**Project kick-off: robotic gap filler for plant trays**

Growers who raise young plants in cell trays lose sales to empty cells. Today people walk along the trays and fill the gaps by hand. We will build a robotic machine that stands after a transplanter, finds the empty cells and plants them from a donor tray. We expect to sell 12 a year.

**Work**
- Plant trays: 600 x 400 x 90 mm. Donor trays: 540 x 280 x 65 mm. Both have 35 mm cell pitch, arrive 860 mm above the floor and travel the same way.
- Every row of both trays must be served.
- Plant tops stand up to 160 mm above the tray's underside. A wet plug weighs up to 50 g.
- Peak planting rate: 1,200 plants an hour.
- The robot's rated payload is 2 kg at the tip of its tool.

**Site**
- Damp greenhouse with peat dust and splashed water. Spilled soil must be easy to clear.
- Floors fall up to 40 mm under a machine.
- Room: 6.5 m long, 1.8 m wide with doors shut, 2.6 m high.
- Mass up to 1,200 kg. It is moved by a forklift with 120 x 50 mm forks at 950 mm centres.
- Supply: 400 V three-phase, 3.6 kW; air at 6 bar.

**Safety**
- Electrical equipment to EN 60204-1.
- Nobody may reach the moving robot. Opening a door must first bring it to rest, and a stop button must be at hand on each working side.

**Making**
We are a stainless machine builder with our own sheet, tube and machining shop. At this volume no part may need a mould, a casting pattern or a press tool of its own.

**Design reasoning**

**What the trays ask of the robot**

The plant tray has 11 rows and the donor tray 7. With the lanes' middles at y 440 and y 1,110, the outermost rows lie at y 265 and y 1,215. A crossing between them, from x 500 to x 677.5, is 966 mm. At 1,200 plants an hour each plant has 3.0 s. The tool must also go down between neighbours that stand only 35 mm apart.

**Decisions**

1. **A delta robot hung over two lanes.** A gantry would carry its vertical drive back and forth on about a metre of guide, and those guides would lie over wet soil. A delta's motors stand still. Its arms are 375 mm, its rods 750 mm and its shoulders 200 mm from the centre. At the farthest donor row the front arm stands 86° below level, inside its 100°.

2. **Belts that step the trays.** A fixed donor shelf is simpler, but 105 plants last 5 minutes at the full rate. The rear belt has room for six more trays upstream, about half an hour's supply. Belts step four cells (140 mm) at a time. An air cylinder then presses the tray against a fixed strip, so the robot finds it in a known place across the lane.

3. **Shoulder drives.**
   - Speed: a 3,000 rpm servo through 38.5:1 turns the arm at 467°/s, which is 3.1 m/s at the elbow.
   - Torque available: 3.2 N m x 38.5 = 123 N m before losses, taken as 110 rated and 200 peak.
   - Torque needed: payload, gripper, platform and half the rods come to about 4.5 kg. At 3 g plus weight that is 177 N. On a 0.5 m lever, longer than the arm, it makes 88 N m. The peak torque leaves 112 N m to accelerate the arm and the rotor.
   - The gearbox's own bearings carry the arm. Each motor sits in a closed stainless tube.

4. **Light arms and sprung ball joints.** Rods swing 44° sideways at the far donor row, more than common rod-end bearings allow. Hardened 16 mm balls in open acetal cups allow 51°. Two springs close each rod pair: 12 mm of stretch x 7.2 N/mm = 86 N each while the rods stand square to their bars, and 21.3 x 7.2 = 153 N at 44°. In a crash the cups lift off. That should happen at about 860 N in a rod, while a 16 x 1 mm rod buckles only at about 4.5 kN (π²EI/L²).

5. **Slanted needles.** Fingers beside the plug have little room in a cell 32 mm wide at the top. Straight needles hold by friction only. Two pairs of 2 mm needles therefore enter 24 mm apart and slant 8° inward, closing by 35 x tan 8° = 4.9 mm a side inside the plug. A 16 mm cylinder at 6 bar pushes with 120 N. The stripper's sole is 22 mm long, so it goes down between two stems with (35 - 22)/2 = 6.5 mm each side, then steps 16.5 mm sideways to take the stem into its V mouth.

6. **Belt drives.** Seven full plant trays weigh about 71.4 kg. At a friction of 0.35 they need 245 N, or 6.4 N m at the 50 mm drum, whose axis lies 26 mm from the belt's middle. The worm gear motor gives 17 N m and about 0.19 m/s. Crowned drums keep the belt in the middle.

7. **A welded stainless tower.** Bolted aluminium profile has grooves that hold wet soil. Welded 70 x 70 x 3 mm tube in 304 has none. The beams that carry the robot have 5 mm walls. Each foot draws out 45 mm and is clamped. Fork pockets measure 154 x 94 mm inside, at 950 mm centres.

8. **Soil and switchgear.** The cabinet lies in the base under the lanes, where it takes no floor of its own. A soil pan slides out to the rear above it. Units are reached from the front, and the cables behind them through a rear hatch.

9. **Guards.** Polycarbonate doors front and rear swing up on two gas springs each. Guard locks hold them until the robot has braked. A hood, the camera booth and a tunnel cover the lanes where they pass into and out of the tower. Over the front roof bay lies a 6 mm polycarbonate pane, raised 12 mm above the beams on four spacers. Set between the beams like the other roof panes, with its underside at 2,189 mm, it would be struck: at 48° the front elbow's joints reach 1,900 + 375 x sin 48° + 15 = 2,194 mm. Raised, its underside lies at 2,212 mm, 18 mm clear, and its edges leave gaps of 17 mm at most, too low for a hand.

**Making twelve a year**

- Frame, lane rails and door frames: sawn tube, jig-drilled and TIG welded. Thin walls take rivet nuts.
- Panels, cabinet, hood and brackets: laser-cut and folded 304; the cabinet's gear plate is galvanised steel. Most panels are 2 mm small on each side and shimmed, which absorbs weld distortion.
- Hangers, arm hubs, platform and gripper frame: milled 6061, anodised.
- Drums, axles, studs and rod ends: turned from bar.
- Arms and rods: sawn tube with bonded ends, cured in a jig that sets their length.
- Panes: routed polycarbonate with wide holes, so that they can grow.
- Bought: servos, gearboxes, gear motors, bearings, cylinders, valves, belts, cameras, drives, controls, gas springs and hinges.

**Cables and hoses**

Motor cables rise in a 60 mm square duct and enter the robot's body from below. Each motor's leads go down a neck into its housing. Two air lines and a switch lead follow one arm and one rod to the gripper, with loops at the joints. Stop-button leads run inside the posts or the operator panel's swing arm.

**Assembly and service**

1. Weld the frame, lower it on to its feet, level and clamp it.
2. Fit out the cabinet and slide it in; add the soil pan.
3. Build the robot body with its three drives and bolt it under the roof with three M12 screws.
4. Add the arms, gripper and rods, and hook in the springs.
5. Bolt on the outriggers, then slide in each lane, built aside.
6. Fit the duct, panels, doors, cameras and operator station; pull the cables.
7. Zero the arms, calibrate the cameras and set the air throttles.

For service, a rod comes off by unhooking its springs (one also has hose clips to open), and a motor's plugs lie right behind its housing cap. The front bay's pane comes off before the robot's cover.

**Check against the brief**

| Target | Verdict |
|---|---|
| All rows of both trays | Met: 86° of 100° arm travel downward and 44° of 51° rod swing at the far donor row; at the front plant row the front arm rises 46° of its 48° when the plug is carried. Both belts lie at 860 mm and run the same way |
| Plants 160 mm high | Met: 185 mm under the sill rails; the plug is carried 196 mm above the belts |
| 1,200 plants/h | To be tested. Such a crossing at a 2.5 m/s peak takes 0.77 s; two of them, with 0.8 s for lifts, 0.2 s for side steps and 0.4 s for needles, make 2.95 s. The first motion sequence is set gently at 4.2 s and must be sped up, and the belts must step while the robot is over the other lane |
| 2 kg payload | To be tested: 88 N m, plus the arm's and rotor's own share, against 110 rated and 200 peak; an estimated 550 N in a rod against the 860 N at which a joint parts |
| 6.5 x 1.8 x 2.6 m | Met: 5.59 x 1.60 x 2.34 m |
| 1,200 kg | To be weighed: estimated at 900 kg |
| Forks at 950 mm | Met from the rear, with 120 x 50 mm forks in pockets of 154 x 94 mm; at the front the pockets' two covers come off first |
| 40 mm floor fall | Met in travel: 45 mm. Only the grip of two M10 screws then holds each main foot, and that of one M8 screw each foot of the front lane's stand, so their tightening torques have to be worked out |
| 3.6 kW | To be measured; slightly over if everything runs at its full rating: 3.36 kW of motors + 0.26 kW at 24 V = 3.62 kW before losses. The controller therefore caps the three servo drives' joint draw at 2.5 kW. With the belt motors' 0.36 kW at an assumed 55% efficiency and the 24 V supply at 90%, that makes 2.5 + 0.65 + 0.29 = 3.44 kW; the planting rate has to be tested under that cap |
| 6 bar air | Met: at 6 bar each of the three 16 mm cylinders pushes with 201 mm² x 0.6 N/mm² = 120 N |
| Damp, splashes and soil | To be tested: seals and gaskets, and how much soil misses the pan, which draws out 820 mm |
| EN 60204-1 | To be tested as a whole; the main switch handle is at 605 mm, above the 600 mm minimum |
| Robot out of reach, doors, stops | Missed: only the controller's limits keep the arms inside the guards, until their position and speed are safely monitored. Doors unlock only after 0.2 s of braking; from 2.5 m/s that takes 2.5 / 0.2 = 12.5 m/s², and standstill has to be measured. Four stop buttons are fitted, but none on the rear face: the nearest sits round the corner on the left end, so one must be added beside the rear door. The front roof bay is covered; reach through the lane openings, and over the roof's edge at 2.2 m into the bay still open at the rear right or the 95 mm slot before the rear roof beam, has to be worked out to EN ISO 13857 before release, and closed off where the distance is too short |
| No moulds, patterns or press tools | Met; the robot's spun cover needs only a turned former |

**Weak spots**

- The arms can reach past the guards. Only the controller's limits prevent it, as the shoulders have no hard stops. This can't stay so: before release, safety-rated encoders and monitoring of both position and speed must stop the platform short of every guard. The stopping distance has to be worked out, and the drives may cost more. Room is shortest at the far donor row, where the rods' ends pass 55 mm from the rear door's pane.
- The rod springs' hooks are the most stressed pieces, at an estimated 950 MPa over the trays' far corners. Their fatigue strength has to be worked out, with a stronger hook if it falls short, and they need a life test.
- The force at which the joints part is worked out, not tried. The needles' hold on a wet plug is neither; at 3 g plus weight it must carry 0.05 x 4 x 9.81 = 2 N.
- How surely the two cameras find empty cells between leaves is still to be tried.
- Side guides are set by hand for each tray width.
- Return-roller axles may need a shim, as the distance between their lugs varies.
- The model doesn't yet include the safety-rated encoders with their monitoring, or the stop button beside the rear door.

design.py (build123d, millimetres) builds the pieces and their assembly, and ends with product, the parts list, where each made piece names the folder of its shop programs. Its other words: bodies: what moves as one, the first standing still; joins: how the copies of a body hold; joints: a tree, each at 0 in the pose drawn; stops: copies that meet at the end of a range; loops: pins that close a linkage; couples: gears, screws, belts and cables; springs: their two ends; cables: drawn only; order: each copy with the way it comes from, and how far; show: about six seconds of the product at work; yearly: how many are made in a year; spec: the ratings, loads, sizes and flows of such a product; drives: what moves each axis; tools: tool points with their payload. Part 1 of 7:

FILE: design.py
"""Gap filler for plant trays: a delta robot with one needle gripper hangs in a glazed tower over two belt lanes."""
import math
from collections import namedtuple

from build123d import *


# Stock sheet and plate, and the inside bend radius of each
THIN, SHEET, STIFF, STRAP, LUG, PLATE, HEAVY, SLAB, THICK = 1.52, 1.9, 2.66, 3.04, 4.76, 6.35, 7.94, 9.53, 12.7
BEND_R = {THIN: 2, SHEET: 2.5, STIFF: 3, STRAP: 4, LUG: 6}

# Metric screws: coarse pitch, clearance hole, and heads as (across, high, key)
PITCH = {3: 0.5, 4: 0.7, 5: 0.8, 6: 1, 8: 1.25, 10: 1.5, 12: 1.75}
CLEAR = {3: 3.4, 4: 4.5, 5: 5.5, 6: 6.6, 8: 9, 10: 11, 12: 13.5}
TAP_DRILL = {3: 2.5, 4: 3.3, 5: 4.2, 6: 5, 8: 6.8, 10: 8.5, 12: 10.2}
HEADS = {
    "Cap": {3: (5.5, 3, 2.5), 4: (7, 4, 3), 5: (8.5, 5, 4), 6: (10, 6, 5), 8: (13, 8, 6), 10: (16, 10, 8), 12: (18, 12, 10)},
    "Button": {3: (5.7, 1.65, 2), 4: (7.6, 2.2, 2.5), 5: (9.5, 2.75, 3), 6: (10.5, 3.3, 4), 8: (14, 4.4, 5)},
    "Hex": {8: (13, 5.3, 0), 10: (16, 6.4, 0), 12: (18, 7.5, 0)},
    "Set": {3: (0, 0, 1.5), 4: (0, 0, 2), 6: (0, 0, 3), 8: (0, 0, 4)},
}
STANDARD = {"Cap": "ISO4762", "Button": "ISO7380", "Hex": "ISO4017", "Set": "ISO4026"}
SCREW_LENGTHS = (8, 10, 12, 16, 20, 25, 30, 35, 40, 45, 50)
# Rivet nuts with a small countersunk head, as (hole, length when set, thread, bore of the neck)
RIVET_NUTS = {3: (5, 6.9, 3.7, 3.7), 4: (6, 8.7, 4.5, 4.7), 5: (7, 9.8, 5.5, 5.6), 6: (9, 11.2, 6.5, 7.2)}
LEAD_IN = 0.5  # chamfer on spigots, shaft ends and seats
EDGE_BREAK = 0.3  # on cut edges that a hand or a seal meets

# Frame. The origin lies on the floor under the tower's front left corner; tubes are (width, height, wall).
TOWER_L, BASE_L, DEPTH, ROOF, BOOTH_DEPTH, POST = 1300, 1960, 1400, 2200, 750, 70
HALF = POST / 2
CENTRE = (TOWER_L / 2, DEPTH / 2)
LOW_TOP, KICK_TOP, DECK, SILL_TOP, LINTEL_TOP = 150, 230, 760, 1115, 1850  # top faces of the rails
FRAME_TUBE, CARRIER_TUBE, LIGHT_TUBE, FORK_TUBE, STUB_TUBE = (POST, POST, 3), (POST, POST, 5), (40, 40, 3), (160, 100, 3), (60, 60, 4)
FORKS, FORK_COVER_W, FORK_COVER_H, FORK_COVER_LIP = (590, 1540), 170, 156, 30
FORK_TOP = KICK_TOP - POST
POST_FOOT, FOOT_W, FOOT_H, FOOT_JACKS, STUB_L, FOOT_BOLTS, PLUG_T = 14, 140, 80, 106, 200, (105, 150), 4
FOOT_BOLT_OUT, JACK_L = 26, 20  # the jack screws trim the last millimetres; the plates are then packed and anchored
ANCHOR_HOLE, ANCHOR_BESIDE = 13, 24
FOOT_BAR, FOOT_TRAVEL = (12, 30, 75), 45  # each stub draws out of its leg by the travel, and is clamped there
ROOF_BEAM_Y, CARRIER_R, CARRIER_ANGLES, ROOF_STUB_L, PAD_W, PAD_L = 145, 390, (-30, 90, 210), 205, 40, 80
HEADER_BOTTOM = 1785
DOOR_LINTEL_Z = HEADER_BOTTOM + LIGHT_TUBE[1] / 2

# Switch cabinet in the base
CABINET_GAP, CABINET_FRONT, CABINET_BACK, CABINET_ROOF, CABINET_TOP = 5, POST + SHEET, 1000, 640, 685
CABINET_L = BASE_L - 2 * (CABINET_GAP + SHEET)
GEAR_PLATE_Y, GEAR_PLATE_L, GEAR_PLATE_LIP, UNITS_Z = 400, 1900, 40, 460
GEAR_SLOTS, GEAR_SLOT_Z, GEAR_SLOT_H = ((140, 400), (560, 1140), (1200, 1820)), 250, 100
DIN_FROM, DIN_L, DIN_SCREWS = 1140, 690, (12, 367, 678)  # top-hat rail 35 x 7.5, EN 60715
WALL_UNITS = {"Vision computer": ((220, 180, 80), (270,)), "Inverter": ((72, 150, 130), (620, 720)),
              "Servo drive": ((60, 200, 170), (900, 990, 1080))}  # (width, height, depth), places along x
RAIL_UNITS = {"Fuse block": ((45, 90, 95), (1185,)), "Motion controller": ((150, 100, 80), (1290,)),
              "Safety relay": ((45, 100, 115), (1395,)), "Power supply": ((65, 125, 125), (1460,)),
              "Contactor": ((45, 80, 90), (1545, 1595)), "Circuit breaker": ((72, 85, 70), (1657,)),
              "Terminal row": ((108, 60, 50), (1752,))}
MAIN_SWITCH_AT = (150, 605)  # y and z on the right end; the handle's height is to EN 60204-1
FAN_AT, FAN_HOLES, SUPPLY_AT = (300, 460), 105, (150, 280)  # y and z on the right end
GROMMET_HOLE, GROMMET_BORE, GROMMET_CIRCLE, GROMMET_WAYS = 40, 8.5, 22, 6
ROOF_GROMMETS, BACK_GROMMETS = ((1340, 130), (1750, 130), (1450, 860), (1830, 715)), ((60, 580), (1260, 300))
AIR_UNIT_AT, CLAMP_VALVES, CLAMP_VALVE_Z = (1700, 420), (1420, 1500), 520
MOUTH_W, MOUTH_H, MOUTH_EDGE, GASKET_W, GASKET_T = 1776, 388, 8.5, 15, 10  # a collar round the cabinet's mouth presses into the panel's gasket
MOUTH_Z = CABINET_ROOF - MOUTH_H / 2
BACK_HATCH_AT, BACK_HATCH, HATCH_LAP, HATCH_FOAM, HATCH_GAP = (820, 405), (760, 360), 25, 3, 2  # the way to the cables behind the gear plate
OUTLET_AT, FILTER_W, FILTER_T, FILTER_FLOOR, VENT_SLOT, VENT_PITCH = (280, 490), 130, 20, 3, (88, 6), 12
SEALING_WASHER, GEAR_PLATE_SCREWS = (14, 6.4, 2), (55, 1260, 1905)
SOIL_PAN_L, SOIL_PAN_W, SOIL_PAN_H, PAN_HANDLES, DRAIN_AT, DRAIN_TUBE = 1130, 1320, 40, 500, (-480, 560), (25, 22, 30)
RUNNER_H, RUNNER_LIP, RUNNER_FROM, RUNNER_L, RUNNER_PLAY, PAN_STOP_Y = 48, 28, 80, 1175, 1.5, 900  # the runners are welded to suit the pan

ARM_ANGLES = (30, 150, 270)
SHOULDER_R, SHOULDER_Z, UPPER_ARM, FOREARM = 200, 1900, 375, 750
WRIST_R, ROD_GAP = 60, 100
ARM_UP, ARM_DOWN = (40, 40, 48), 100  # range from level; the front arm rises into the roof bay under the raised cover
PLATFORM_AT = (625, 705, 1415)

# Robot body
BODY_D, RIM_D, RIM_H, COVER_LIP, COVER_RISE, COVER_FLAT = 690, 672, 78, 14, 16, 120
RIM_GAP, RIM_FOAM, RIM_FOAM_W = 4.2, 6, 15  # the pillar sets the gap that the foam is squeezed to
PILLAR_H = RIM_H + RIM_GAP + COVER_RISE
LUG_W, LUG_OVER, PILLAR_D = 80, 35, 20
BASE_TOP = ROOF - POST - THICK
BASE_Z = BASE_TOP - HEAVY
INLET_D, INLET_X, INLET_SLEEVE = 50, 265, (13, 2)  # cable inlet over the roof duct
TOOL_LINES_AT, TOOL_LINES_D = (140, -50), 16  # beside the first shoulder
BOARD_W, BOARD_H, BOARD_T, BOARD_HOLES, BOARD_AT, STANDOFF_H = 100, 60, 1.6, (90, 50), (0, -70), 8
BOARD_PLUGS = {"supply": (0, 22), "brake 1": (-32, -22), "brake 2": (-17, -22), "brake 3": (-2, -22),
               "valve": (13, -22), "switch": (30, -22), "brakes": (-25, 22)}
TOOL_VALVE_AT = (-20, 80)

# Shoulder drive, along its axis from the arm's middle plane
HUB_W, HUB_D, HUB_NOSE, HUB_SOCKET, HUB_POCKET, HUB_FLOOR, HUB_SPIGOT = 48, 72, 90, 48, 62, 20, 4
OUTPUT_D, OUTPUT_PILOT, OUTPUT_PCD, OUTPUT_DOWEL = 63, 31.5, 50, 6  # ISO 9409-1-50-7-M6
HANGER_AT, HANGER_T, HANGER_W, HANGER_WINDOW = 26, 30, 150, (90, 160, 90)
HANGER_TOP = BASE_Z - SHOULDER_Z
HANGER_SCREWS, HANGER_DOWELS = (-58, 0, 58), {"Hanger dowel": -30, "Hanger diamond pin": 30}
HANGER_PIN_D, HANGER_PIN_L, HANGER_PIN_SUNK, HUB_PIN_L, HUB_PIN_SUNK = 8, 20, 13, 16, 10
HANGER_SHANK, DIAMOND_PRESS = 10, 0.02  # the shanks are p6; the hanger's is wider than the hole in the base, which shuts it in
DIAMOND_LAND, DIAMOND_PLAY, DIAMOND_ANGLE = 1.6, 0.04, 60  # a diamond pin's hole may lie 0.09 (hanger) or 0.07 (hub) nearer or further
SEAL_D, SEAL_W = 85, 10
GEAR_AT = HANGER_AT + HANGER_T
GEAR_PILOT, GEAR_PILOT_L, GEAR_FLANGE, GEAR_FLANGE_T, GEAR_PCD, GEAR_L, GEAR_RATIO = 90, 18, 118, 7, 109, 84, 38.5
CLAMP_SCREW = (14, 68)
SERVO_AT = GEAR_AT + GEAR_L
SERVO_W, SERVO_PILOT, SERVO_PCD, SERVO_SHAFT, SERVO_L, SERVO_FLANGE_T = 80, 70, 90, 19, 160, 10
SERVO_SOCKETS, SERVO_PLUG = {"power": (-14, 0, 18), "encoder": (4, 24, 13), "brake": (4, -24, 10)}, 14  # x, y and size, on the rear face
CAN_D, CAN_WALL, CAN_L, CAN_SCREWS, CAP_SPIGOT, CAP_RISE = 140, 2, 270, 124, 22, 24
CAN_AT, CAN_BORE = GEAR_AT + LUG, CAN_D - 2 * CAN_WALL
CAN_MOUTH, CAN_MOUTH_L, CAN_LEAD_ANGLE = 137.4, 11, 15  # lead-in for the O-ring after ISO 3601-2
CAP_PLAY, CAP_REGISTER_L = 0.4, 10
CAP_BORE, CAP_HOLLOW, CAP_RIM, HUB_CAP_BOSS, HUB_CAP_T = 104, 8, 6, 16, 3
NECK_D, NECK_WALL, NECK_AT, NECK_FROM, NECK_GAP, SLEEVE_L, SLEEVE_WALL, SLEEVE_GRIP = 50, 2, 225, 62, 1.5, 22, 2.5, 0.4
ORING_BORE, ORING_CORD, ORING_AT = 131, 3, 16

# Arms and ball joints
ARM_TUBE_D, ARM_TUBE_WALL, ELBOW_L, ELBOW_D, ELBOW_SPIGOT, BAR_D = 40, 2.5, 90, 26, 30, 16
ELBOW_COLLAR, ELBOW_TAPER, ELBOW_NOSE_R, ELBOW_BORE, ELBOW_BORE_L = 4, 30, 8, 24, 38
BALL_D, BALL_NECK, BALL_STOCK, STUD_L, STUD_COLLAR, STUD_COLLAR_L = 16, 8, 0.05, 24, 13, 7
STUD_M, STUD_THREAD, STUD_RELIEF, STUD_CORE = 8, 14, 2.5, 6.2
BAR_L = ROD_GAP - 2 * STUD_L
CUP_D, CUP_DEPTH, CUP_SHORT, CUP_PLAY = 19, 10, 0.8, 0.06  # the rim ends short of the ball's middle: a crash lifts the cup off
ROD_D, ROD_WALL, ROD_HEAD, ROD_FLAT, ROD_NECK, ROD_END_L, ROD_SPIGOT = 16, 1, 30, 18, 11, 68, 25
ROD_RUNOUT, ROD_BLEND = 6.35, 10  # radii in which a rod end's flat and its head run into the neck
ARM_CLIPS, ROD_CLIPS, CLIP_W, LINE_PITCH = (130, 260), (150, 380, 610), 8, 4.4  # clips for the gripper's lines
ROD_TAPER = (36, 44)
BOND = 0.1  # play of a bonded spigot
SPRING_AT, SPRING_D, SPRING_WIRE, SPRING_COILS, SPRING_FREE, ANCHOR_REACH = 60, 16, 2.4, 16, 62, 5
SPRING_L = ROD_GAP - ROD_D - 2 * ANCHOR_REACH

# Platform and gripper, downward from the wrist balls
PLATFORM_T, PLATFORM_D, SPOKE_W = 16, 64, 24
TOOL_PILOT, TOOL_PCD = 20, 31.5  # ISO 9409-1-31.5-4-M5
TOOL_NECK_L, TOOL_NECK_D, TOOL_WAIST, TOOL_FOOT_D, TOOL_FOOT_T, TOOL_SPIGOT = 47, 44, 28, 68, 6, 12
TOOL_PILOT_L, TOOL_FILLET, TOOL_TAPER = 5, 5, (13, 32)
GRIP_W, GRIP_T, GRIP_L, GRIP_LEG, GUIDE_T, GUIDE_WINGS = 70, 30, 137, 12, 10, (18, 74)
GRIP_TOP = -PLATFORM_T / 2 - TOOL_NECK_L
CYLINDER_W, CYLINDER_DEAD, CYLINDER_HOLES, CYLINDER_NOSE = 29, 35, 18, 4.5  # compact cylinder, bore 16
THROTTLE_NUT, THROTTLE_H = (17.25, 19.5), 26  # locknut and screw of the flow control valve in each cylinder port
NEEDLE_STROKE, NEEDLE_D, NEEDLE_GAP, NEEDLE_POINT, NEEDLE_END = 35, 2, 8, 4, 0.6
NEEDLE_SPREAD, NEEDLE_SLANT = 24, 8  # two pairs enter the plug so far apart, and close under it as they go down
HOLDER_W, HOLDER_L, HOLDER_T, HOLDER_WINDOW, NEEDLE_PIN_D, NEEDLE_PIN_L = 22, 94, 14, (11, 18), 8, 20
NEEDLE_TIP = -360
HOLDER_TOP = GRIP_TOP - GRIP_LEG - CYLINDER_DEAD - CYLINDER_NOSE - 2 * NEEDLE_STROKE
STRIPPER_TOE, STRIPPER_BACK, STRIPPER_EYE, STRIPPER_MOUTH, STRIPPER_HOLE = 10, 12, 10, 23, 2.8
GUIDE_Z = GRIP_TOP - GRIP_L - GUIDE_T
SOLE_Z, NEEDLE_PIN_Z = NEEDLE_TIP + NEEDLE_STROKE, HOLDER_TOP - HOLDER_T / 2  # drawn back, the needles end flush with the stripper's sole
STRIPPER_DROP = GUIDE_Z - SOLE_Z  # room for the tallest plant that passes under the sill rails

# Belt lanes. Each has its drum's x, its middle's y, the way its drum end points, and places along x.
# strip is the start and the count of its wear strips; the clamp stands where the robot works, so that it meets a tray at every step.
Lane = namedtuple("Lane", "name drum_x y way belt span strip guide guide_z guide_posts clamp_x")
FRONT_LANE = Lane("Front", 3270, 440, 1, 400, 4745, (-250, 4), (200, 3100), 945, (300, 1150, 2250, 2430, 3040), 650)
REAR_LANE = Lane("Rear", -380, 1110, -1, 280, 4340, (-130, 5), (50, 3800), 900, (200, 1700, 3130), 540)
LANES = (FRONT_LANE, REAR_LANE)
BELT_Z, BELT_T, BELT_PLAY, DRUM_D, LANE_TUBE, RAIL_BACK, BED_LIP = 860, 2, 5, 50, (25, 50, 3), 58, 30
LANE_Z = BELT_Z - BELT_T - DRUM_D / 2
UNDER_RAIL = LANE_Z - LANE_TUBE[1] / 2 - 5.5  # where cables run
HEAD_BACK, HEAD_FRONT, HEAD_UP, HEAD_DOWN, HEAD_SCREWS = 380, 80, 32, 68, (90, 160, 350)
NIP_BLOCK_L = 112  # fills the gap beside the drum, where the belt would draw a finger in
JOURNAL_D, BEARING_BOLTS, BEARING_H = 20, 90, 33.3  # UCFL204
STAY_AT, STAY_L, WORM_BORE, WORM_W, WORM_PCD, KEY_L, KEY_W, KEY_SUNK = (62, 50), 40, 14, 63, 65, 25, 5, 3
TAIL_T, TAIL_OUT, TAIL_IN, TAIL_SPIGOT, TAIL_SCREWS = 18, 70, 32, (45, 37), (44, 66)
TAKE_UP = (15, 45)  # the belt is spliced with the axle at the slot's inner end and stretched 0.3 %; the rest is spare
CROWN, CROWN_L = 0.8, 70  # drums and idlers are so much thinner at their ends, which keeps the belt in the middle
RETURN_ROLLERS, ROLLER_D, ROLLER_AXLE, ROLLER_LUG_W = ((-350, 800, 1850), (800, 1850, 3000)), 30, 8, 40  # x on each lane
ROLLER_DROP = DRUM_D / 2 + BELT_T + ROLLER_D / 2
TRAY_STOP_AT, TRAY_STOP_H, TRAY_STOP_Z, TRAY_STOP_LIP = 100, 50, 853, 40  # beyond the rear drum
IDLER_WALL, AXLE_D, IDLER_BEARING = 1.5, 25, (20, 42, 12)  # 6004
COLLAR_D, COLLAR_W, IDLER_END_L = DRUM_D - CROWN, 2.5, 20
BRACKET_W, BRACKET_FOOT, FOOT_SCREW = 50, 36, 20
OUTRIGGER_TUBE, OUTRIGGER_END, BRACE_ANGLE, OUTRIGGER_PLATE_H, OUTRIGGER_BOLTS = (40, 40, 3), 3000, 34, 58, (20, 110)
APRON_FROM, APRON_TO, APRON_TOP, SKIRT_L, SKIRT_T, SKIRT_TOP = 1972, 2870, 880, 860, 20, 932
WASHER_M6, WASHER_M8 = (12, 6.4, 1.6), (16, 8.4, 1.6)
STRIP_W, STRIP_H, GUIDE_W, GUIDE_H, GUIDE_PLAY, FLARE_L, FLARE_ANGLE = 28, 20, 20, 20, 3, 220, 20
STRIP_L, STRIP_PITCH, STRIP_SCREWS, STRIP_HOLE = 770, 775, (135, 635), 8.5  # gaps and wide holes let the plastic grow
LEAD_STRIP_L, LEAD_STRIP_NOSE, LEAD_STRIP_SCREWS = 180, 4, (25, 90)  # the first strip of each lane is bevelled like the flare
GUIDE_POST, GUIDE_POST_L, GUIDE_POST_OVER, GUIDE_ROD_D, GUIDE_ROD_L, GUIDE_THREAD = 20, 148, 15, 10, 50, 11
CLAMP_Z, CLAMP_STROKE, CLAMP_GAP, CLAMP_PAD_D = 871, 20, 5, 16  # the stroke beyond the gap presses the tray against the strip
CLAMP_PAD_SEAT = (8, 12)  # counterbore and floor under the screw's head
STALK_W, PHOTOCELL_Z = 20, 918
SADDLES = ((-1000, -500, 200, 900), (-1000, -500, 200, 900, 1700, 2200, 2700), (1700, 2300, 2950), (300, 700, 1100))  # under each side rail
PHOTOCELLS = ((FRONT_LANE, -1390, -1), (FRONT_LANE, -1390, 1), (FRONT_LANE, 560, -1), (REAR_LANE, 3350, -1),
              (REAR_LANE, -110, -1))  # lane, x, side
STAND_X, STAND_TOP, STAND_TIE_Z, STAND_SCREWS, STAND_BOLT_Z, STAND_STUB = -1273, 800, 290, (710, 780), 170, (25, 20)
GUSSET_W, GUSSET_BOTTOM, STAND_FOOT, STAND_JACKS = 150, 690, (125, 100), 90
TRAY, DONOR_TRAY, TRAY_WINDOWS, CELL, CELL_DEPTH = (600, 400, 90), (540, 280, 65), (110, 60, 12, 50), 35, 38
TRAYS, DONOR_X, INDEX = (-1195, -590, 730, 1340, 2720), 290, 4 * CELL  # a belt step of four cells

# Panels, hood, window and doors. The rear has the same door and header as the front
PANEL_LIP, SEAM, WALL_FACE, BOOTH_RECESS, ROOF_SUNK = 50, 2, 1250, 20, 6
SHIM_W = 20  # panels are a seam smaller than their openings all round; a slotted shim, picked to suit, lies under each screw
BOOTH_HATCH = (450, 520)  # in the booth's right side: the way to its camera, the monitor's plug and the panels' screws
INFILL_GAP, INFILL_LAP, INFILL_WAYS = 4, (55, 26), (785, 855)  # closes the tower beside the lanes, behind the hood
FRONT_PANEL_GAP, FRONT_PANEL_LIP, EAR_W, EAR_H, EARS = 8, 25, 56, 26, (-130, 130)
FRONT_PANEL_RIB = 60  # the long flanges keep the panel straight against its gasket
PANEL_FOAM, PANEL_FOAM_W = 11, 15  # squeezed into the gap round the front panel
HOOD_L, HOOD_W, HOOD_TOP, HOOD_DROP, HOOD_LIP, HOOD_FLANGE, HOOD_NOSE, HOOD_RAKE = 570, 1340, 1075, 315, 28, 38, 85, 145
SASH_TUBE, PANE_T, PANE_INSET, PANE_HOLE = (35, 35, 3), 6, (15, 5), 7  # wide holes let the panes grow
SASH = SASH_TUBE[0]
DOOR_SILL, DOOR_SILL_DEEP, DOOR_W, DOOR_BOTTOM, DOOR_TOP = 895, 82, 1150, 900, 1777
WINDOW_W, WINDOW_BOTTOM, WINDOW_TOP = 1250, SILL_TOP + LUG, LINTEL_TOP - POST - LUG
HINGES, HINGE_OUT, HINGE_HOLES, HANDLE_HOLES = (150, 650, 1150), 7, (30, 44), 120
HINGE_Z = (DOOR_TOP + HEADER_BOTTOM) / 2
LOCK_W, LOCK_DEEP, LOCK_H = 120, 40, 36  # guard lock on the sill
ACTUATOR_H, ACTUATOR_T, ACTUATOR_FLOOR, ACTUATOR_SCREWS = 30, 12, 7, (-38, 38)
STRUT_Y, STRUT_DROP, STRUT_SHUT, STRUT_OPEN, STRUT_BOSS, STRUT_RISE = 54, 160, 250, 385, (20, 15), 11
ROOF_PANE_Z, PANE_ROOM, TAB_L, TAB_W, TAB_HOLE = ROOF - 11, 3, 36, 30, 22  # tabs under the roof panes
BAY_COVER, BAY_COVER_Y, BAY_LIFT, BAY_ALONG = (660, 370), 295, 12, (40, 300)  # raised clear of the front elbow; screws along the slanted beams
HOOD_TUBE = (25, 25, 2)  # stiffens the hood's nose against someone leaning on it
TUNNEL_TOP, TUNNEL_BOTTOM, TUNNEL_LIP, TUNNEL_NOTCH = 1062, 700, 50, (66, 108)  # keeps hands 1.2 m from the robot's work
RELEASE_AT, RELEASE_D = (1120, 830), 16  # x and z of the brake release button under the rear door
DUCT_TUBE, DUCT_Y, DUCT_END = (60, 60, 3), 785, 850
DRAW_HOLE = 44  # at the duct's corner, so that cables are drawn through one straight leg at a time

# Operator station, stop buttons, beacon and cameras
MONITOR_AT, MONITOR_W, MONITOR_H, MONITOR_DEEP, SCREEN_W, SCREEN_H, VESA = (1620, 1665), 500, 310, 62, 445, 254, 100  # VESA 100
SHELF_W, SHELF_DEEP, SHELF_Z, SHELF_LIP, KEYBOARD_AT, MOUSE_AT, KEY_SWITCH_Z = 570, 180, 1088, 50, (1540, -75), (1825, -35), 1150
SWING_X, SWING_Z, SWING_L, SWING_ANGLE, SWING_RANGE, SWING_TUBE, SWING_BEND, SWING_SOCKET = 1830, 1940, 475, -30, 90, (48, 3), 35, (45, 95)
SWING_PAD, SWING_FOOT = (110, 64), LINTEL_TOP + SLAB  # a tapped pad spreads the arm's moment over the rail
SWING_STOP = (20, 29)  # radius and height of the stop screw's tip
POST_HOLE, DESK_HOLE = 20, 16
OPERATOR_W, OPERATOR_H, OPERATOR_DEEP, OPERATOR_TOP, TOUCH_W, TOUCH_H, TOUCH_DROP = 400, 380, 120, 1760, 320, 190, 150
STOP_Z, STOP_BOX, STOP_HOLES = 1590, 68, (40, 54)
PANEL_STOP_AT, PANEL_STOP_D, STOP_HEAD_D, STOP_HEAD_H, STOP_SHANK, STOP_SHANK_L = (40, -290), 60, 40, 19, 22, 12
BEACON_D, BEACON_FOOT, BEACON_TIER = 45, 22, 40
CAMERA_REACH, CAMERA_Z, CAMERA_BRACKET_W = 240, 1783, 70

# ---------------------------------------------------------------- Features shared by the pieces
X, Y, Z = Vector(1, 0, 0), Vector(0, 1, 0), Vector(0, 0, 1)
CUT = Mode.SUBTRACT
HERE = [Location()]
Screws = namedtuple("Screws", "kind d length places through into grip nuts", defaults=[False])
Way = namedtuple("Way", "d length places through")
AT, SCREWS, WAYS = {}, {}, []  # the places of each piece's copies, the rows of screws, the holes for cables and tools


def at(origin, z=Z, x=None):
    """The place with that origin, z axis and x axis."""
    z = Vector(z).normalized()
    return Location(Plane(origin, x_dir=x if x is not None else (Y if abs(z.X) > 0.9 else X - z * z.X), z_dir=z))


def upright(centre, z):
    """The place of a wall panel: its y axis points up."""
    return at(centre, z, Z.cross(z))


def spot(place, *point):
    return (place * Pos(*point)).position


def heading(place, way):
    return spot(place, *way) - place.position


def polar(r, angle, z=0):
    return Vector(r * math.cos(math.radians(angle)), r * math.sin(math.radians(angle)), z)


def each(frames, *places):
    return [frame * place for frame in frames for place in places]


def screws(size, points, out, through, into, frames=HERE, grip=0):
    """A row of screws: their heads bear at points and face out. grip is the way to a bought unit's thread."""
    kind, thread = size.split(" M")
    d, length = map(int, thread.split("x"))
    return Screws(kind, d, length, each(frames, *(at(p, out) for p in points)), through.split(", "), into.split(", "), grip)


def wall_screws(size, points, out, through, into, grip, frames=HERE):
    """A row of screws into rivet nuts, in a wall too thin for a thread. They clamp grip, and reach through their nuts."""
    length = min(n for n in SCREW_LENGTHS if n >= grip + RIVET_NUTS[int(size.split(" M")[1])][1])
    return screws(f"{size}x{length}", points, out, through, into, frames, grip)._replace(nuts=True)


def plain_holes(d, points, into, length, through, frames=HERE):
    WAYS.append(Way(d, length, each(frames, *(at(p, -Vector(into)) for p in points)), through.split(", ")))


def round_hatch(opening, columns, rows):
    """The points on a hatch's outer face where its screws lie, all round the opening."""
    w, h = (size + HATCH_LAP for size in opening)
    return [(w * (i / (columns - 1) - 0.5), h * (j / (rows - 1) - 0.5), THIN) for i in range(columns) for j in range(rows)
            if i in (0, columns - 1) or j in (0, rows - 1)]


def meeting(piece, box, places, length):
    """Those places, in the piece's own coordinates, whose axis runs into its box within length."""
    found = {}
    for copy in AT[piece]:
        back = copy.inverse()
        for local in (back * place for place in places):
            a, b = tuple(local.position), tuple(spot(local, 0, 0, -length))
            if all(min(p, q) < high - 0.01 and max(p, q) > low + 0.01 for p, q, low, high in zip(a, b, box.min, box.max)):
                found[tuple(round(v, 2) + 0 for v in a + b)] = local
    return list(found.values())


def disc(d, z0, z1, *centres, mode=Mode.ADD):
    with Locations(*[(c[0], c[1], (z0 + z1) / 2) for c in map(tuple, centres or [(0, 0)])]):
        Cylinder(d / 2, abs(z1 - z0), mode=mode)


def peg(d, start, way, length, mode=Mode.ADD):
    with Locations(at(start, way)):
        Cylinder(d / 2, length, align=(Align.CENTER, Align.CENTER, Align.MIN), mode=mode)


def block(x0, x1, y0, y1, z0, z1, r=0, mode=Mode.ADD):
    with BuildSketch(Plane.XY.offset(z0)) as plan:
        with Locations(((x0 + x1) / 2, (y0 + y1) / 2)):
            RectangleRounded(abs(x1 - x0), abs(y1 - y0), r) if r else Rectangle(abs(x1 - x0), abs(y1 - y0))
    extrude(plan.sketch, amount=z1 - z0, mode=mode)


def hexagon(across, z0, z1, mode=Mode.ADD):
    with BuildSketch(Plane.XY.offset(z0)) as plan:
        RegularPolygon(across / 2, 6, major_radius=False)
    extrude(plan.sketch, amount=z1 - z0, mode=mode)


def turned(*outline, mode=Mode.ADD):
    """Revolves the closed outline of (diameter, z) about z; (diameter, z, radius) is reached by an arc."""
    with BuildSketch(Plane.XZ) as half:
        with BuildLine():
            for a, b in zip(outline, outline[1:] + outline[:1]):
                ends = (a[0] / 2, a[1]), (b[0] / 2, b[1])
                RadiusArc(*ends, b[2]) if len(b) > 2 else Line(*ends)
        make_face()
    revolve(half.sketch, Axis.Z, mode=mode)


def blind_holes(places, d, depth, tapped=False):
    """Drilled holes that end in the drill's point; a tapped one is drilled three pitches past its thread."""
    core, end = (TAP_DRILL[d], depth + 3 * PITCH[d]) if tapped else (d, depth)
    with BuildPart(mode=Mode.PRIVATE) as hole:
        turned((0, 0), (d, 0), (d, -depth), *([(core, -depth), (core, -end)] if tapped else []), (0, -end - 0.3 * core))
    add([place * hole.part for place in places], mode=CUT)


def holes(builder, piece, blind=False, past=1):
    """The piece's clearance holes, tapped holes, nut seats and cable holes, from the rows that name it."""
    box = builder.part.bounding_box()
    for row in [*SCREWS.values(), *WAYS]:
        tapped = isinstance(row, Screws) and piece in row.into
        places = meeting(piece, box, row.places, row.length) if tapped or piece in row.through else []
        if places and tapped and row.nuts:
            d, deep = RIVET_NUTS[row.d][:2]
            with BuildPart(mode=Mode.PRIVATE) as sunk:
                turned((0, 0), (d + 2 * LEAD_IN, 0), (d, -LEAD_IN), (d, -deep), (0, -deep))
            add([place * Pos(0, 0, -row.grip) * sunk.part for place in places], mode=CUT)
        elif places and tapped and blind:
            blind_holes(places, row.d, row.length + 2 * PITCH[row.d], tapped=True)
        elif places:
            d = row.d if tapped or isinstance(row, Way) else CLEAR[row.d]
            with Locations(*places):
                Cylinder(d / 2, row.length + past * tapped, align=(Align.CENTER, Align.CENTER, Align.MAX), mode=CUT)


def box_tube(piece, section, length, start=0, end=0):
    """Rectangular tube along z with its holes; start and end are mitres across its width."""
    w, h, wall = section
    over = 2 * w if start or end else 0
    with BuildPart() as tube:
        with BuildSketch(Plane.XY.offset(-over)):
            RectangleRounded(w, h, 2 * wall)
            RectangleRounded(w - 2 * wall, h - 2 * wall, wall, mode=CUT)
        extrude(amount=length + 2 * over)
        if over:
            split(bisect_by=Plane((0, 0, 0), z_dir=(-math.tan(math.radians(start)), 0, 1)), keep=Keep.TOP)
            split(bisect_by=Plane((0, 0, length), z_dir=(-math.tan(math.radians(end)), 0, 1)), keep=Keep.BOTTOM)
        holes(tube, piece)
    return tube.part


def flat_plate(piece, w, h, t, r=5):
    with BuildPart() as plate:
        with BuildSketch():
            RectangleRounded(w, h, r)
        extrude(amount=t)
        holes(plate, piece, past=2)
    return plate.part


def setback(t):
    return BEND_R[t] + t


def fold(t, a, b, out, up, depth):
    """A square flange. The flat ends at the line a to b of its outer face; the bend runs out, then up to depth."""
    a, b, outer = Vector(a), Vector(b), setback(t)
    with BuildSketch(Plane(a, x_dir=out, z_dir=out.cross(up))) as section:
        with Locations((0, outer)):
            Circle(outer)
            Circle(BEND_R[t], mode=CUT)
        Rectangle(outer, outer, align=Align.MIN, mode=Mode.INTERSECT)
        with Locations((BEND_R[t], outer)):
            Rectangle(t, depth - outer, align=Align.MIN)
    extrude(section.sketch, amount=(b - a).length, dir=(b - a).normalized())


def pan(w, h, t, west=0, east=0, south=0, north=0):
    """Sheet of w x h over its flanges, its outer face on z = 0; the flanges rise to their depths."""
    x0, x1 = -w / 2 + setback(t) * bool(west), w / 2 - setback(t) * bool(east)
    y0, y1 = -h / 2 + setback(t) * bool(south), h / 2 - setback(t) * bool(north)
    block(x0, x1, y0, y1, 0, t)
    for depth, a, b, out in ((west, (x0, y0), (x0, y1), -X), (east, (x1, y0), (x1, y1), X),
                             (south, (x0, y0), (x1, y0), -Y), (north, (x0, y1), (x1, y1), Y)):
        if depth:
            fold(t, a, b, out, Z, depth)


def ends_broken(raw):
    """Sawn stock along z with a small chamfer round its two end faces."""
    with BuildPart() as stock:
        add(raw)
        ends = stock.faces().filter_by(GeomType.PLANE).sort_by(Axis.Z)
        chamfer(ends[0].edges() + ends[-1].edges(), EDGE_BREAK)
    return stock.part


def edges_broken(raw, t):
    """The sheet with a small chamfer along both sides of its cut faces; round holes and the ends of bends are only deburred."""
    def across(edge):
        return abs(edge.length - t) < 0.001

    with BuildPart() as sheet:
        bevels = []
        for face in raw.faces().filter_by(lambda face: any(map(across, face.edges()))):
            for edge in face.edges().filter_by(GeomType.LINE if face.geom_type == GeomType.PLANE else GeomType.CIRCLE):
                if not across(edge) and not edge.is_closed:
                    with BuildSketch(Plane(edge @ 0, x_dir=face.normal_at(edge @ 0), z_dir=edge % 0)):
                        RegularPolygon(EDGE_BREAK, 4)
                    bevels.append(sweep(path=edge, mode=Mode.PRIVATE))
        add(raw)
        add(bevels, mode=CUT)
    return sheet.part


# ---------------------------------------------------------------- Layout: where each copy and each screw lies
# Frame. FACES are the tower's front and its rear, which is the front turned round.
FACES = [Location(), Pos(TOWER_L, DEPTH) * Rot(0, 0, 180)]
LEFT, MID, RIGHT, FRONT, REAR = HALF, TOWER_L - HALF, BASE_L - HALF, HALF, DEPTH - HALF
FEET = [Pos(x, y) * Rot(0, 0, turn) for x, turn in ((LEFT, 180), (RIGHT, 0)) for y in (FRONT, REAR)]
STUB_SHIFT = (POST - STUB_TUBE[0]) / 2 - FRAME_TUBE[2]


def cross_rail(x, top):
    return at((x, POST, top - HALF), Y)


def roof_beam(facing, y):
    """A slanted roof beam that starts at y and passes the robot's axis at CARRIER_R, on the side it is facing."""
    side, along = polar(CARRIER_R, facing), polar(1, (facing + 90) % 180)
    return at(Vector(*CENTRE, ROOF - HALF) + side + along * ((y - CENTRE[1] - side.Y) / along.Y), along, along.cross(Z))


AT |= {
    "Front left post": [Pos(LEFT, FRONT, POST_FOOT)],
    "Rear left post": [Pos(LEFT, REAR, POST_FOOT)],
    "Front booth post": [Pos(RIGHT, FRONT, POST_FOOT)],
    "Rear leg": [Pos(RIGHT, REAR, POST_FOOT)],
    "Front tower post": [Pos(MID, FRONT, DECK)],
    "Rear tower post": [Pos(MID, REAR, DECK)],
    "Rear booth post": [Pos(RIGHT, BOOTH_DEPTH - HALF, DECK)],
    "Long rail": [at((POST, y, top - HALF), X) for y in (FRONT, REAR) for top in (KICK_TOP, DECK)],
    "Left low rail": [cross_rail(LEFT, LOW_TOP)],
    "Right low rail": [cross_rail(RIGHT, LOW_TOP)],
    "Deck rail": [cross_rail(LEFT, DECK), cross_rail(MID, DECK)],
    "Right deck rail": [cross_rail(RIGHT, DECK)],
    "Left sill rail": [cross_rail(LEFT, SILL_TOP)],
    "Right sill rail": [cross_rail(MID, SILL_TOP)],
    "Left lintel": [cross_rail(LEFT, LINTEL_TOP)],
    "Right lintel": [cross_rail(MID, LINTEL_TOP)],
    "Left top rail": [cross_rail(LEFT, ROOF)],
    "Right top rail": [cross_rail(MID, ROOF)],
    "Door lintel": each(FACES, at((POST, THIN + LIGHT_TUBE[0] / 2, DOOR_LINTEL_Z), X)),
    "Roof beam": each(FACES, at((POST, ROOF_BEAM_Y, ROOF - HALF), X)),
    "Rear carrier beam": [at((POST, CENTRE[1] + CARRIER_R, ROOF - HALF), X)],
    "Right carrier beam": [roof_beam(-30, ROOF_BEAM_Y + HALF)],
    "Left carrier beam": [roof_beam(210, ROOF_BEAM_Y + HALF)],
    "Roof brace": [roof_beam(150, CENTRE[1] + HALF)],
    "Roof stub": [at((POST, CENTRE[1], ROOF - HALF), X)],
    "Carrier pad": [Pos(Vector(*CENTRE) + polar(CARRIER_R, a, ROOF - POST - THICK)) * Rot(0, 0, a) for a in CARRIER_ANGLES],
    "Booth front rail": [at((TOWER_L, FRONT, LINTEL_TOP - HALF), X)],
    "Booth rear rail": [at((TOWER_L, BOOTH_DEPTH - HALF, LINTEL_TOP - HALF), X)],
    "Booth side rail": [cross_rail(RIGHT, LINTEL_TOP)],
    "Fork pocket": [at((x, 0, FORK_TOP - FORK_TUBE[1] / 2), Y) for x in FORKS],
    "Fork cover": [upright((x, 0, FORK_TOP - 30), -Y) for x in FORKS],
    "Foot plate": FEET,
    "Foot stub": each(FEET, Pos(STUB_SHIFT, 0, HEAVY)),
    "Foot locknut": each(FEET, *(at((HALF, 0, z), X) for z in FOOT_BOLTS)),
    "Levelling locknut": each(FEET, *(Pos(s * FOOT_JACKS / 2, 0, HEAVY) for s in (-1, 1))),
    "Foot clamp bar": each(FEET, Pos(HALF - FRAME_TUBE[2] - STUB_TUBE[2] - FOOT_BAR[0] / 2, 0, (sum(FOOT_BOLTS) - FOOT_BAR[2]) / 2)),
    "Post plug": [Pos(x, y, z) for x, y,
                  z in ((LEFT, FRONT, ROOF), (LEFT, REAR, ROOF), (RIGHT, FRONT, LINTEL_TOP), (RIGHT, REAR, DECK), (MID, FRONT, ROOF),
                        (MID, REAR, ROOF), (RIGHT, BOOTH_DEPTH - HALF, LINTEL_TOP))],
}
LEGS = "Front left post, Rear left post, Front booth post, Rear leg"
TOWER_POSTS = "Front left post, Rear left post, Front tower post, Rear tower post"
SCREWS |= {
    "feet": screws("Hex M10x45", [(HALF + FOOT_BOLT_OUT, 0, z) for z in FOOT_BOLTS], X, LEGS, "Foot clamp bar", FEET),
    "levelling": screws(f"Hex M10x{JACK_L}", [(s * FOOT_JACKS / 2, 0, JACK_L) for s in (-1, 1)], Z, "", "Foot plate", FEET),
    "fork covers": wall_screws("Button M6", [(x, 60, STRAP) for x in (-50, 50)], Z, "Fork cover",
                               "Front low rail", STRAP, AT["Fork cover"]),
}
AT["Front low rail"] = [AT["Long rail"].pop(0)]


# Switch cabinet
END_X = BASE_L - CABINET_GAP
AT |= {
    "Cabinet floor": [Pos(BASE_L / 2, (CABINET_FRONT + CABINET_BACK) / 2, FORK_TOP)],
    "Cabinet roof": [Pos(BASE_L / 2, (CABINET_FRONT + CABINET_BACK) / 2, CABINET_ROOF - SHEET)],
    "Cabinet left end": [upright((CABINET_GAP, 0, 0), X)],
    "Cabinet right end": [upright((END_X - SHEET, 0, 0), X)],
    "Gear plate": [upright((BASE_L / 2, GEAR_PLATE_Y, (FORK_TOP + CABINET_ROOF) / 2), Y)],
    "Top hat rail": [upright((DIN_FROM, GEAR_PLATE_Y, UNITS_Z), -Y)],
    **{name: [upright((x, GEAR_PLATE_Y, UNITS_Z), -Y) for x in places] for name, (_, places) in (WALL_UNITS | RAIL_UNITS).items()},
    **{name: [upright((END_X, *MAIN_SWITCH_AT), X)] for name in ("Main switch", "Main switch handle")},
    "Cabinet fan": [upright((END_X - SHEET, *FAN_AT), -X)],
    **{name: [upright((END_X, *SUPPLY_AT), X)] for name in ("Supply gland", "Gland nut")},
    "Grommet": [Pos(*p, CABINET_ROOF) for p in ROOF_GROMMETS] + [at((x, CABINET_BACK, z), Y) for x, z in BACK_GROMMETS],
    "Air service unit": [upright((AIR_UNIT_AT[0], CABINET_BACK, AIR_UNIT_AT[1]), Y)],
    "Cabinet front": [upright((BASE_L / 2, CABINET_FRONT, MOUTH_Z), -Y)],
    "Collar rail": [Pos(BASE_L / 2, MOUTH_EDGE, z) for z in (CABINET_ROOF - MOUTH_H, CABINET_ROOF - SHEET)],
    "Collar stile": [upright(((BASE_L - SHEET + s * (MOUTH_W - SHEET)) / 2, MOUTH_EDGE, MOUTH_Z), X) for s in (-1, 1)],
    "Cabinet gasket": [upright((BASE_L / 2, THIN, MOUTH_Z), Y)],
    "Hatch gasket": [upright((BACK_HATCH_AT[0], CABINET_BACK, BACK_HATCH_AT[1]), Y)],
    "Cabinet hatch": [upright((BACK_HATCH_AT[0], CABINET_BACK + HATCH_GAP, BACK_HATCH_AT[1]), Y)],
    "Air filter": [upright((END_X, *FAN_AT), X), upright((OUTLET_AT[0], CABINET_BACK, OUTLET_AT[1]), Y)],
    "Sealing washer": [Pos(x, GEAR_PLATE_Y + 25, CABINET_ROOF) for x in GEAR_PLATE_SCREWS],
    "Pan runner": [at((CENTRE[0] - s * (SOIL_PAN_L / 2 + RUNNER_PLAY + STRAP), RUNNER_FROM + RUNNER_L / 2, CABINET_ROOF + RUNNER_H / 2),
                      s * X, s * Z) for s in (1, -1)],
    "Soil pan": [Pos(CENTRE[0], CABINET_FRONT + SOIL_PAN_W / 2, CABINET_ROOF + STRAP)],
}
AT["Pan handle"] = each(AT["Soil pan"], *(at((s * PAN_HANDLES / 2, SOIL_PAN_W / 2, SOIL_PAN_H / 2 + 2), Y) for s in (-1, 1)))
AT["Pan drain"] = each(AT["Soil pan"], at(DRAIN_AT, -Z))
BACK_VALVES = [at((x, CABINET_BACK, CLAMP_VALVE_Z), Y, Z) for x in CLAMP_VALVES]
FAN_SCREWS = [(s * FAN_HOLES / 2, s * FAN_HOLES / 2) for s in (-1, 1)]
AT["Fan locknut"] = each(AT["Cabinet fan"], *(Pos(*p, 25) for p in FAN_SCREWS))
AT["Earth stud"] = [Pos(1860, 260, FORK_TOP + SHEET), at((RIGHT, POST, DECK + 40), Y), at((1720, THIN, 300), Y),
                    Pos(CENTRE[0] + 230, CENTRE[1] - 30, BASE_TOP)]
SCREWS |= {
    "cabinet": wall_screws("Button M6", [(x, CABINET_FRONT, KICK_TOP - HALF + 10) for x in (230, 730, 1230, 1730)],
                           Y, "Cabinet front", "Front low rail", SHEET),
    "cabinet hatch": wall_screws("Button M5", round_hatch(BACK_HATCH, 5, 3), Z, "Cabinet hatch, Hatch gasket", "Cabinet floor",
                                 THIN + HATCH_GAP, AT["Cabinet hatch"]),
    "air outlet": wall_screws("Cap M4", [(-x, y, FILTER_FLOOR) for x, y in FAN_SCREWS], Z, "Air filter", "Cabinet floor",
                              FILTER_FLOOR, AT["Air filter"][1:]),
    "pan handles": wall_screws("Cap M5", [(s * HANDLE_HOLES / 2, 0, 6) for s in (-1, 1)], Z, "Pan handle", "Soil pan", 6, AT["Pan handle"]),
    "pan stops": screws("Cap M5x16", [(CENTRE[0] + s * (SOIL_PAN_L / 2 - 13), PAN_STOP_Y, CABINET_ROOF + RUNNER_H) for s in (-1, 1)],
                        Z, "", "Pan runner"),
    "gear plate top": wall_screws("Button M6", [(0, 0, SEALING_WASHER[2])], Z, "Cabinet roof", "Gear plate",
                                  SHEET + SEALING_WASHER[2], AT["Sealing washer"]),
    "gear plate foot": wall_screws("Button M6", [(x, GEAR_PLATE_Y + 25, FORK_TOP) for x in (100, 450)],
                                   -Z, "Cabinet floor", "Gear plate", SHEET),
    "top hat rail": wall_screws("Button M5", [(x, 0, 1) for x in DIN_SCREWS], Z,
                                "Top hat rail", "Gear plate", 1, AT["Top hat rail"]),
    **{name.lower(): wall_screws("Button M5", [(0, s * (size[1] / 2 + 12), 3) for s in (-1, 1)], Z, name, "Gear plate", 3, AT[name])
       for name, (size, _) in WALL_UNITS.items()},
    "main switch": screws("Button M4x16", [(s * 24, s * 24, 6) for s in (-1, 1)], Z, "Main switch handle, Cabinet right end",
                          "Main switch", AT["Main switch"], 6 + SHEET),
    "fan": screws("Cap M4x40", [(*p, -SHEET - FILTER_FLOOR) for p in FAN_SCREWS], -Z, "Air filter, Cabinet right end, Cabinet fan", "",
                  AT["Cabinet fan"]),
    "air unit": wall_screws("Button M4", [(s * 50, 42, 3) for s in (-1, 1)], Z, "Air service unit",
                            "Cabinet floor", 3, AT["Air service unit"]),
    "clamp valves": wall_screws("Cap M3", [(x, y, 18) for x, y in ((-10, -8), (10, 8))], Z,
                                "Solenoid valve", "Cabinet floor", 18, BACK_VALVES),
}
plain_holes(GROMMET_HOLE, [(0, 0, 0)], -Z, SHEET, "Cabinet roof, Cabinet floor", AT["Grommet"])


def arm_lift(platform, angle):
    """How far above level the arm that points to angle stands, with the platform at that point."""
    ball = (Vector(platform) - Vector(*CENTRE, SHOULDER_Z)).rotate(Axis.Z, -angle) + Vector(WRIST_R - SHOULDER_R, 0, 0)
    reach = math.hypot(ball.X, ball.Z)
    return math.degrees(math.atan2(ball.Z, ball.X) + math.acos((UPPER_ARM**2 + ball.length**2 - FOREARM**2) / (2 * UPPER_ARM * reach)))


def needle_y(z):
    """How far from the tool's axis a pair of needles passes the height z."""
    return NEEDLE_SPREAD / 2 + (z - SOLE_Z) * math.tan(math.radians(NEEDLE_SLANT))


# Delta robot. A drive's z runs toward its motor and its x upward; an arm's x runs to its elbow.
BODY, TOOL = Pos(*CENTRE, BASE_TOP), Pos(PLATFORM_AT)
LIFTS = [arm_lift(PLATFORM_AT, a) for a in ARM_ANGLES]
SHOULDERS = [at(Vector(*CENTRE) + polar(SHOULDER_R, a, SHOULDER_Z), polar(1, a + 90), Z) for a in ARM_ANGLES]
ARMS = [shoulder * Rot(0, 0, 90 - lift) for shoulder, lift in zip(SHOULDERS, LIFTS)]
ELBOW_BALLS = each(ARMS, *(at((UPPER_ARM, 0, s * ROD_GAP / 2), s * Z) for s in (-1, 1)))
WRIST_SEATS = [Rot(0, 0, a) * at((WRIST_R, s * BAR_L / 2, 0), s * Y) for a in ARM_ANGLES for s in (-1, 1)]
WRIST_BALLS = [TOOL * place * Pos(0, 0, STUD_L) for place in WRIST_SEATS]
RODS = []  # z from the elbow to the wrist, x toward the other rod of the pair
for elbow, wrist in zip(ELBOW_BALLS, WRIST_BALLS):
    along, inward = (wrist.position - elbow.position).normalized(), heading(elbow, -Z)
    RODS.append(at(elbow.position, along, inward - along * inward.dot(along)))
ROD_ENDS = each(RODS, Location(), at((0, 0, FOREARM), -Z, X))
EYES = [spot(end, ROD_D / 2 + ANCHOR_REACH, 0, SPRING_AT) for end in ROD_ENDS]
SPRING_ENDS = [(4 * pair + end, 4 * pair + end + 2) for pair in range(3) for end in range(2)]
NEEDLE_PAIRS = [Rot(0, 0, turn) * Pos(0, needle_y(NEEDLE_PIN_Z), NEEDLE_PIN_Z) * Rot(180 - NEEDLE_SLANT, 0, 0) for turn in (0, 180)]  # z to the tips
NEEDLES = each(NEEDLE_PAIRS, *(Pos(s * NEEDLE_GAP / 2, 0, -NEEDLE_PIN_D / 2) for s in (-1, 1)))
NEEDLE_L = round((NEEDLE_PIN_Z - NEEDLE_TIP) / math.cos(math.radians(NEEDLE_SLANT)) + NEEDLE_PIN_D / 2)
NEEDLE_CYLINDER = TOOL * at((0, 0, GRIP_TOP - GRIP_LEG), -Z, -X)
BOARD = BODY * Pos(*BOARD_AT, STANDOFF_H)
BOARD_POSTS = [(sx * BOARD_HOLES[0] / 2, sy * BOARD_HOLES[1] / 2) for sx in (-1, 1) for sy in (-1, 1)]
TOOL_LINES = Vector(*TOOL_LINES_AT).rotate(Axis.Z, ARM_ANGLES[0])
HANGER_MID = HANGER_AT + HANGER_T / 2
LEG_X = (GRIP_W - GRIP_LEG) / 2
LINE_WAYS = [polar(3.5, 120 * n) for n in range(3)]

AT |= {
    "Robot base": [BODY * Pos(0, 0, -HEAVY)],
    "Robot rim": [BODY],
    "Robot cover": [BODY * at((0, 0, PILLAR_H), -Z)],
    "Cover pillar": [BODY],
    "Rim seal": [BODY * Pos(0, 0, RIM_H + RIM_GAP - RIM_FOAM)],
    "Line grommet": [BODY * Pos(TOOL_LINES)],
    "Neck sleeve": each(SHOULDERS, at((HANGER_TOP + HEAVY, 0, NECK_AT), X)),
    "Junction board": [BOARD],
    "Board standoff": [BOARD * Pos(*p, -STANDOFF_H) for p in BOARD_POSTS],
    "Solenoid valve": [BODY * Pos(TOOL_VALVE_AT)],
    "Hanger": each(SHOULDERS, Pos(0, 0, HANGER_AT)),
    **{pin: each(SHOULDERS, at((HANGER_TOP - HANGER_PIN_SUNK, y, HANGER_MID), X, Y)) for pin, y in HANGER_DOWELS.items()},
    "Shoulder seal": each(SHOULDERS, Pos(0, 0, HANGER_AT)),
    **{name: each(SHOULDERS, Pos(0, 0, GEAR_AT))
       for name in ("Gearbox housing", "Gearbox bearing", "Gearbox input", "Motor housing flange")},
    "Gearbox output": each(ARMS, Pos(0, 0, GEAR_AT)),
    **{name: each(SHOULDERS, Pos(0, 0, SERVO_AT))
       for name in ("Servo case", "Servo stator", "Servo rotor", "Servo brake", "Servo encoder")},
    "Servo bearing": each(SHOULDERS, Pos(0, 0, SERVO_AT), Pos(0, 0, SERVO_AT + 118)),
    "Motor housing": each(SHOULDERS, Pos(0, 0, CAN_AT)),
    "Motor housing neck": each(SHOULDERS, at((NECK_FROM, 0, NECK_AT), X)),
    "Motor housing cap": each(SHOULDERS, Pos(0, 0, CAN_AT + CAN_L)),
    "Cap seal": each(SHOULDERS, Pos(0, 0, CAN_AT + CAN_L - ORING_AT)),
    "Arm hub": ARMS,
    "Hub dowel": each(ARMS, Pos(-OUTPUT_PCD / 2, 0, HUB_W / 2 - HUB_PIN_SUNK)),
    "Hub cap": each(ARMS, at((0, 0, -HUB_W / 2), -Z)),
    "Arm tube": each(ARMS, at((HUB_SOCKET, 0, 0), X)),
    "Elbow": each(ARMS, at((UPPER_ARM, 0, 0), X, Z)),
    "Elbow bar": each(ARMS, Pos(UPPER_ARM, 0, 0)),
    "Ball stud": ELBOW_BALLS + WRIST_BALLS,
    "Rod tube": each(RODS, Pos(0, 0, ROD_END_L)),
    "Rod end": ROD_ENDS,
    "Ball cup": each(ROD_ENDS, at((0, 0, 0), X)),
    "Spring anchor": each(ROD_ENDS, at((ROD_D / 2, 0, SPRING_AT), X)),
    "Rod spring": [at((EYES[a] + EYES[b]) / 2, EYES[b] - EYES[a]) * Pos(0, 0, -SPRING_L / 2) for a, b in SPRING_ENDS],
    "Arm clip": [ARMS[0] * at((x, 0, 0), X, -Z) for x in ARM_CLIPS],
    "Rod clip": [RODS[0] * at((0, 0, z), Z, Y) for z in ROD_CLIPS],
    "Platform": [TOOL],
    "Tool dowel": [TOOL * Pos(TOOL_PCD / 2, 0, -PLATFORM_T / 2 - 6)],
    "Tool neck": [TOOL * Pos(0, 0, GRIP_TOP)],
    "Gripper frame": [TOOL * Pos(0, 0, GRIP_TOP)],
    **{name: [NEEDLE_CYLINDER] for name in ("Needle cylinder", "Needle piston", "Needle switch")},
    "Air elbow": [NEEDLE_CYLINDER * at((0, -CYLINDER_W / 2, z), -Y, way) for z, way in ((6, -X), (CYLINDER_DEAD + NEEDLE_STROKE - 6, -X))],
    "Needle holder": [TOOL * Pos(0, 0, HOLDER_TOP - HOLDER_T)],
    "Needle pin": [TOOL * pair * at((0, 0, 0), X, Z) for pair in NEEDLE_PAIRS],
    "Needle": each([TOOL], *NEEDLES),
    "Needle guide": [TOOL * Pos(0, 0, GUIDE_Z)],
    "Stripper": [TOOL * Pos(0, 0, GUIDE_Z)],
}
SCREWS |= {
    "robot": screws("Hex M12x20", [polar(CARRIER_R, a, -HEAVY) for a in CARRIER_ANGLES], -Z, "Robot base", "Carrier pad", [BODY]),
    "pillar": screws("Cap M8x20", [(0, 0, -HEAVY)], -Z, "Robot base", "Cover pillar", [BODY]),
    "cover": screws("Button M8x16", [(0, 0, PILLAR_H + THIN)], Z, "Robot cover", "Cover pillar", [BODY]),
    "board": screws("Cap M3x6", [(*p, BOARD_T) for p in BOARD_POSTS], Z, "", "Board standoff", [BOARD], BOARD_T),
    "gripper valve": screws("Cap M3x25", [(x, y, 18) for x, y in ((-10, -8), (10, 8))], Z,
                            "Solenoid valve", "Robot base", AT["Solenoid valve"]),
    "hanger": screws("Cap M10x30", [(HANGER_TOP + HEAVY, y, HANGER_MID) for y in HANGER_SCREWS], X, "Robot base", "Hanger", SHOULDERS),
    "gearbox": screws("Cap M5x20", [polar(GEAR_PCD / 2, 22.5 + 45 * k, GEAR_AT + GEAR_FLANGE_T) for k in range(8)],
                      Z, "Gearbox housing", "Hanger", SHOULDERS),
    "servo": screws("Cap M6x20", [polar(SERVO_PCD / 2, 45 + 90 * k, SERVO_AT + SERVO_FLANGE_T) for k in range(4)], Z,
                    "Servo case", "Gearbox housing", SHOULDERS, SERVO_FLANGE_T),
    "clamping hub": screws("Cap M4x12", [(CLAMP_SCREW[0], 5, CLAMP_SCREW[1])], Y, "", "Gearbox input", AT["Gearbox input"], 5.75),
    "gearbox plug": screws("Set M8x6", [(CLAMP_SCREW[0], SERVO_W / 2, CLAMP_SCREW[1])], Y, "", "Gearbox housing", AT["Gearbox housing"]),
    "motor housing": screws("Cap M6x16", [(sx * CAN_SCREWS / 2, sy * CAN_SCREWS / 2, CAN_AT) for sx in (-1, 1) for sy in (-1, 1)],
                            Z, "Motor housing flange", "Hanger", SHOULDERS),
    "housing cap": screws("Cap M4x10", [(CAN_D / 2, 0, CAN_AT + CAN_L - 7)], X, "Motor housing", "Motor housing cap",
                          each(SHOULDERS, *(Rot(0, 0, a) for a in (60, 180, 300)))),
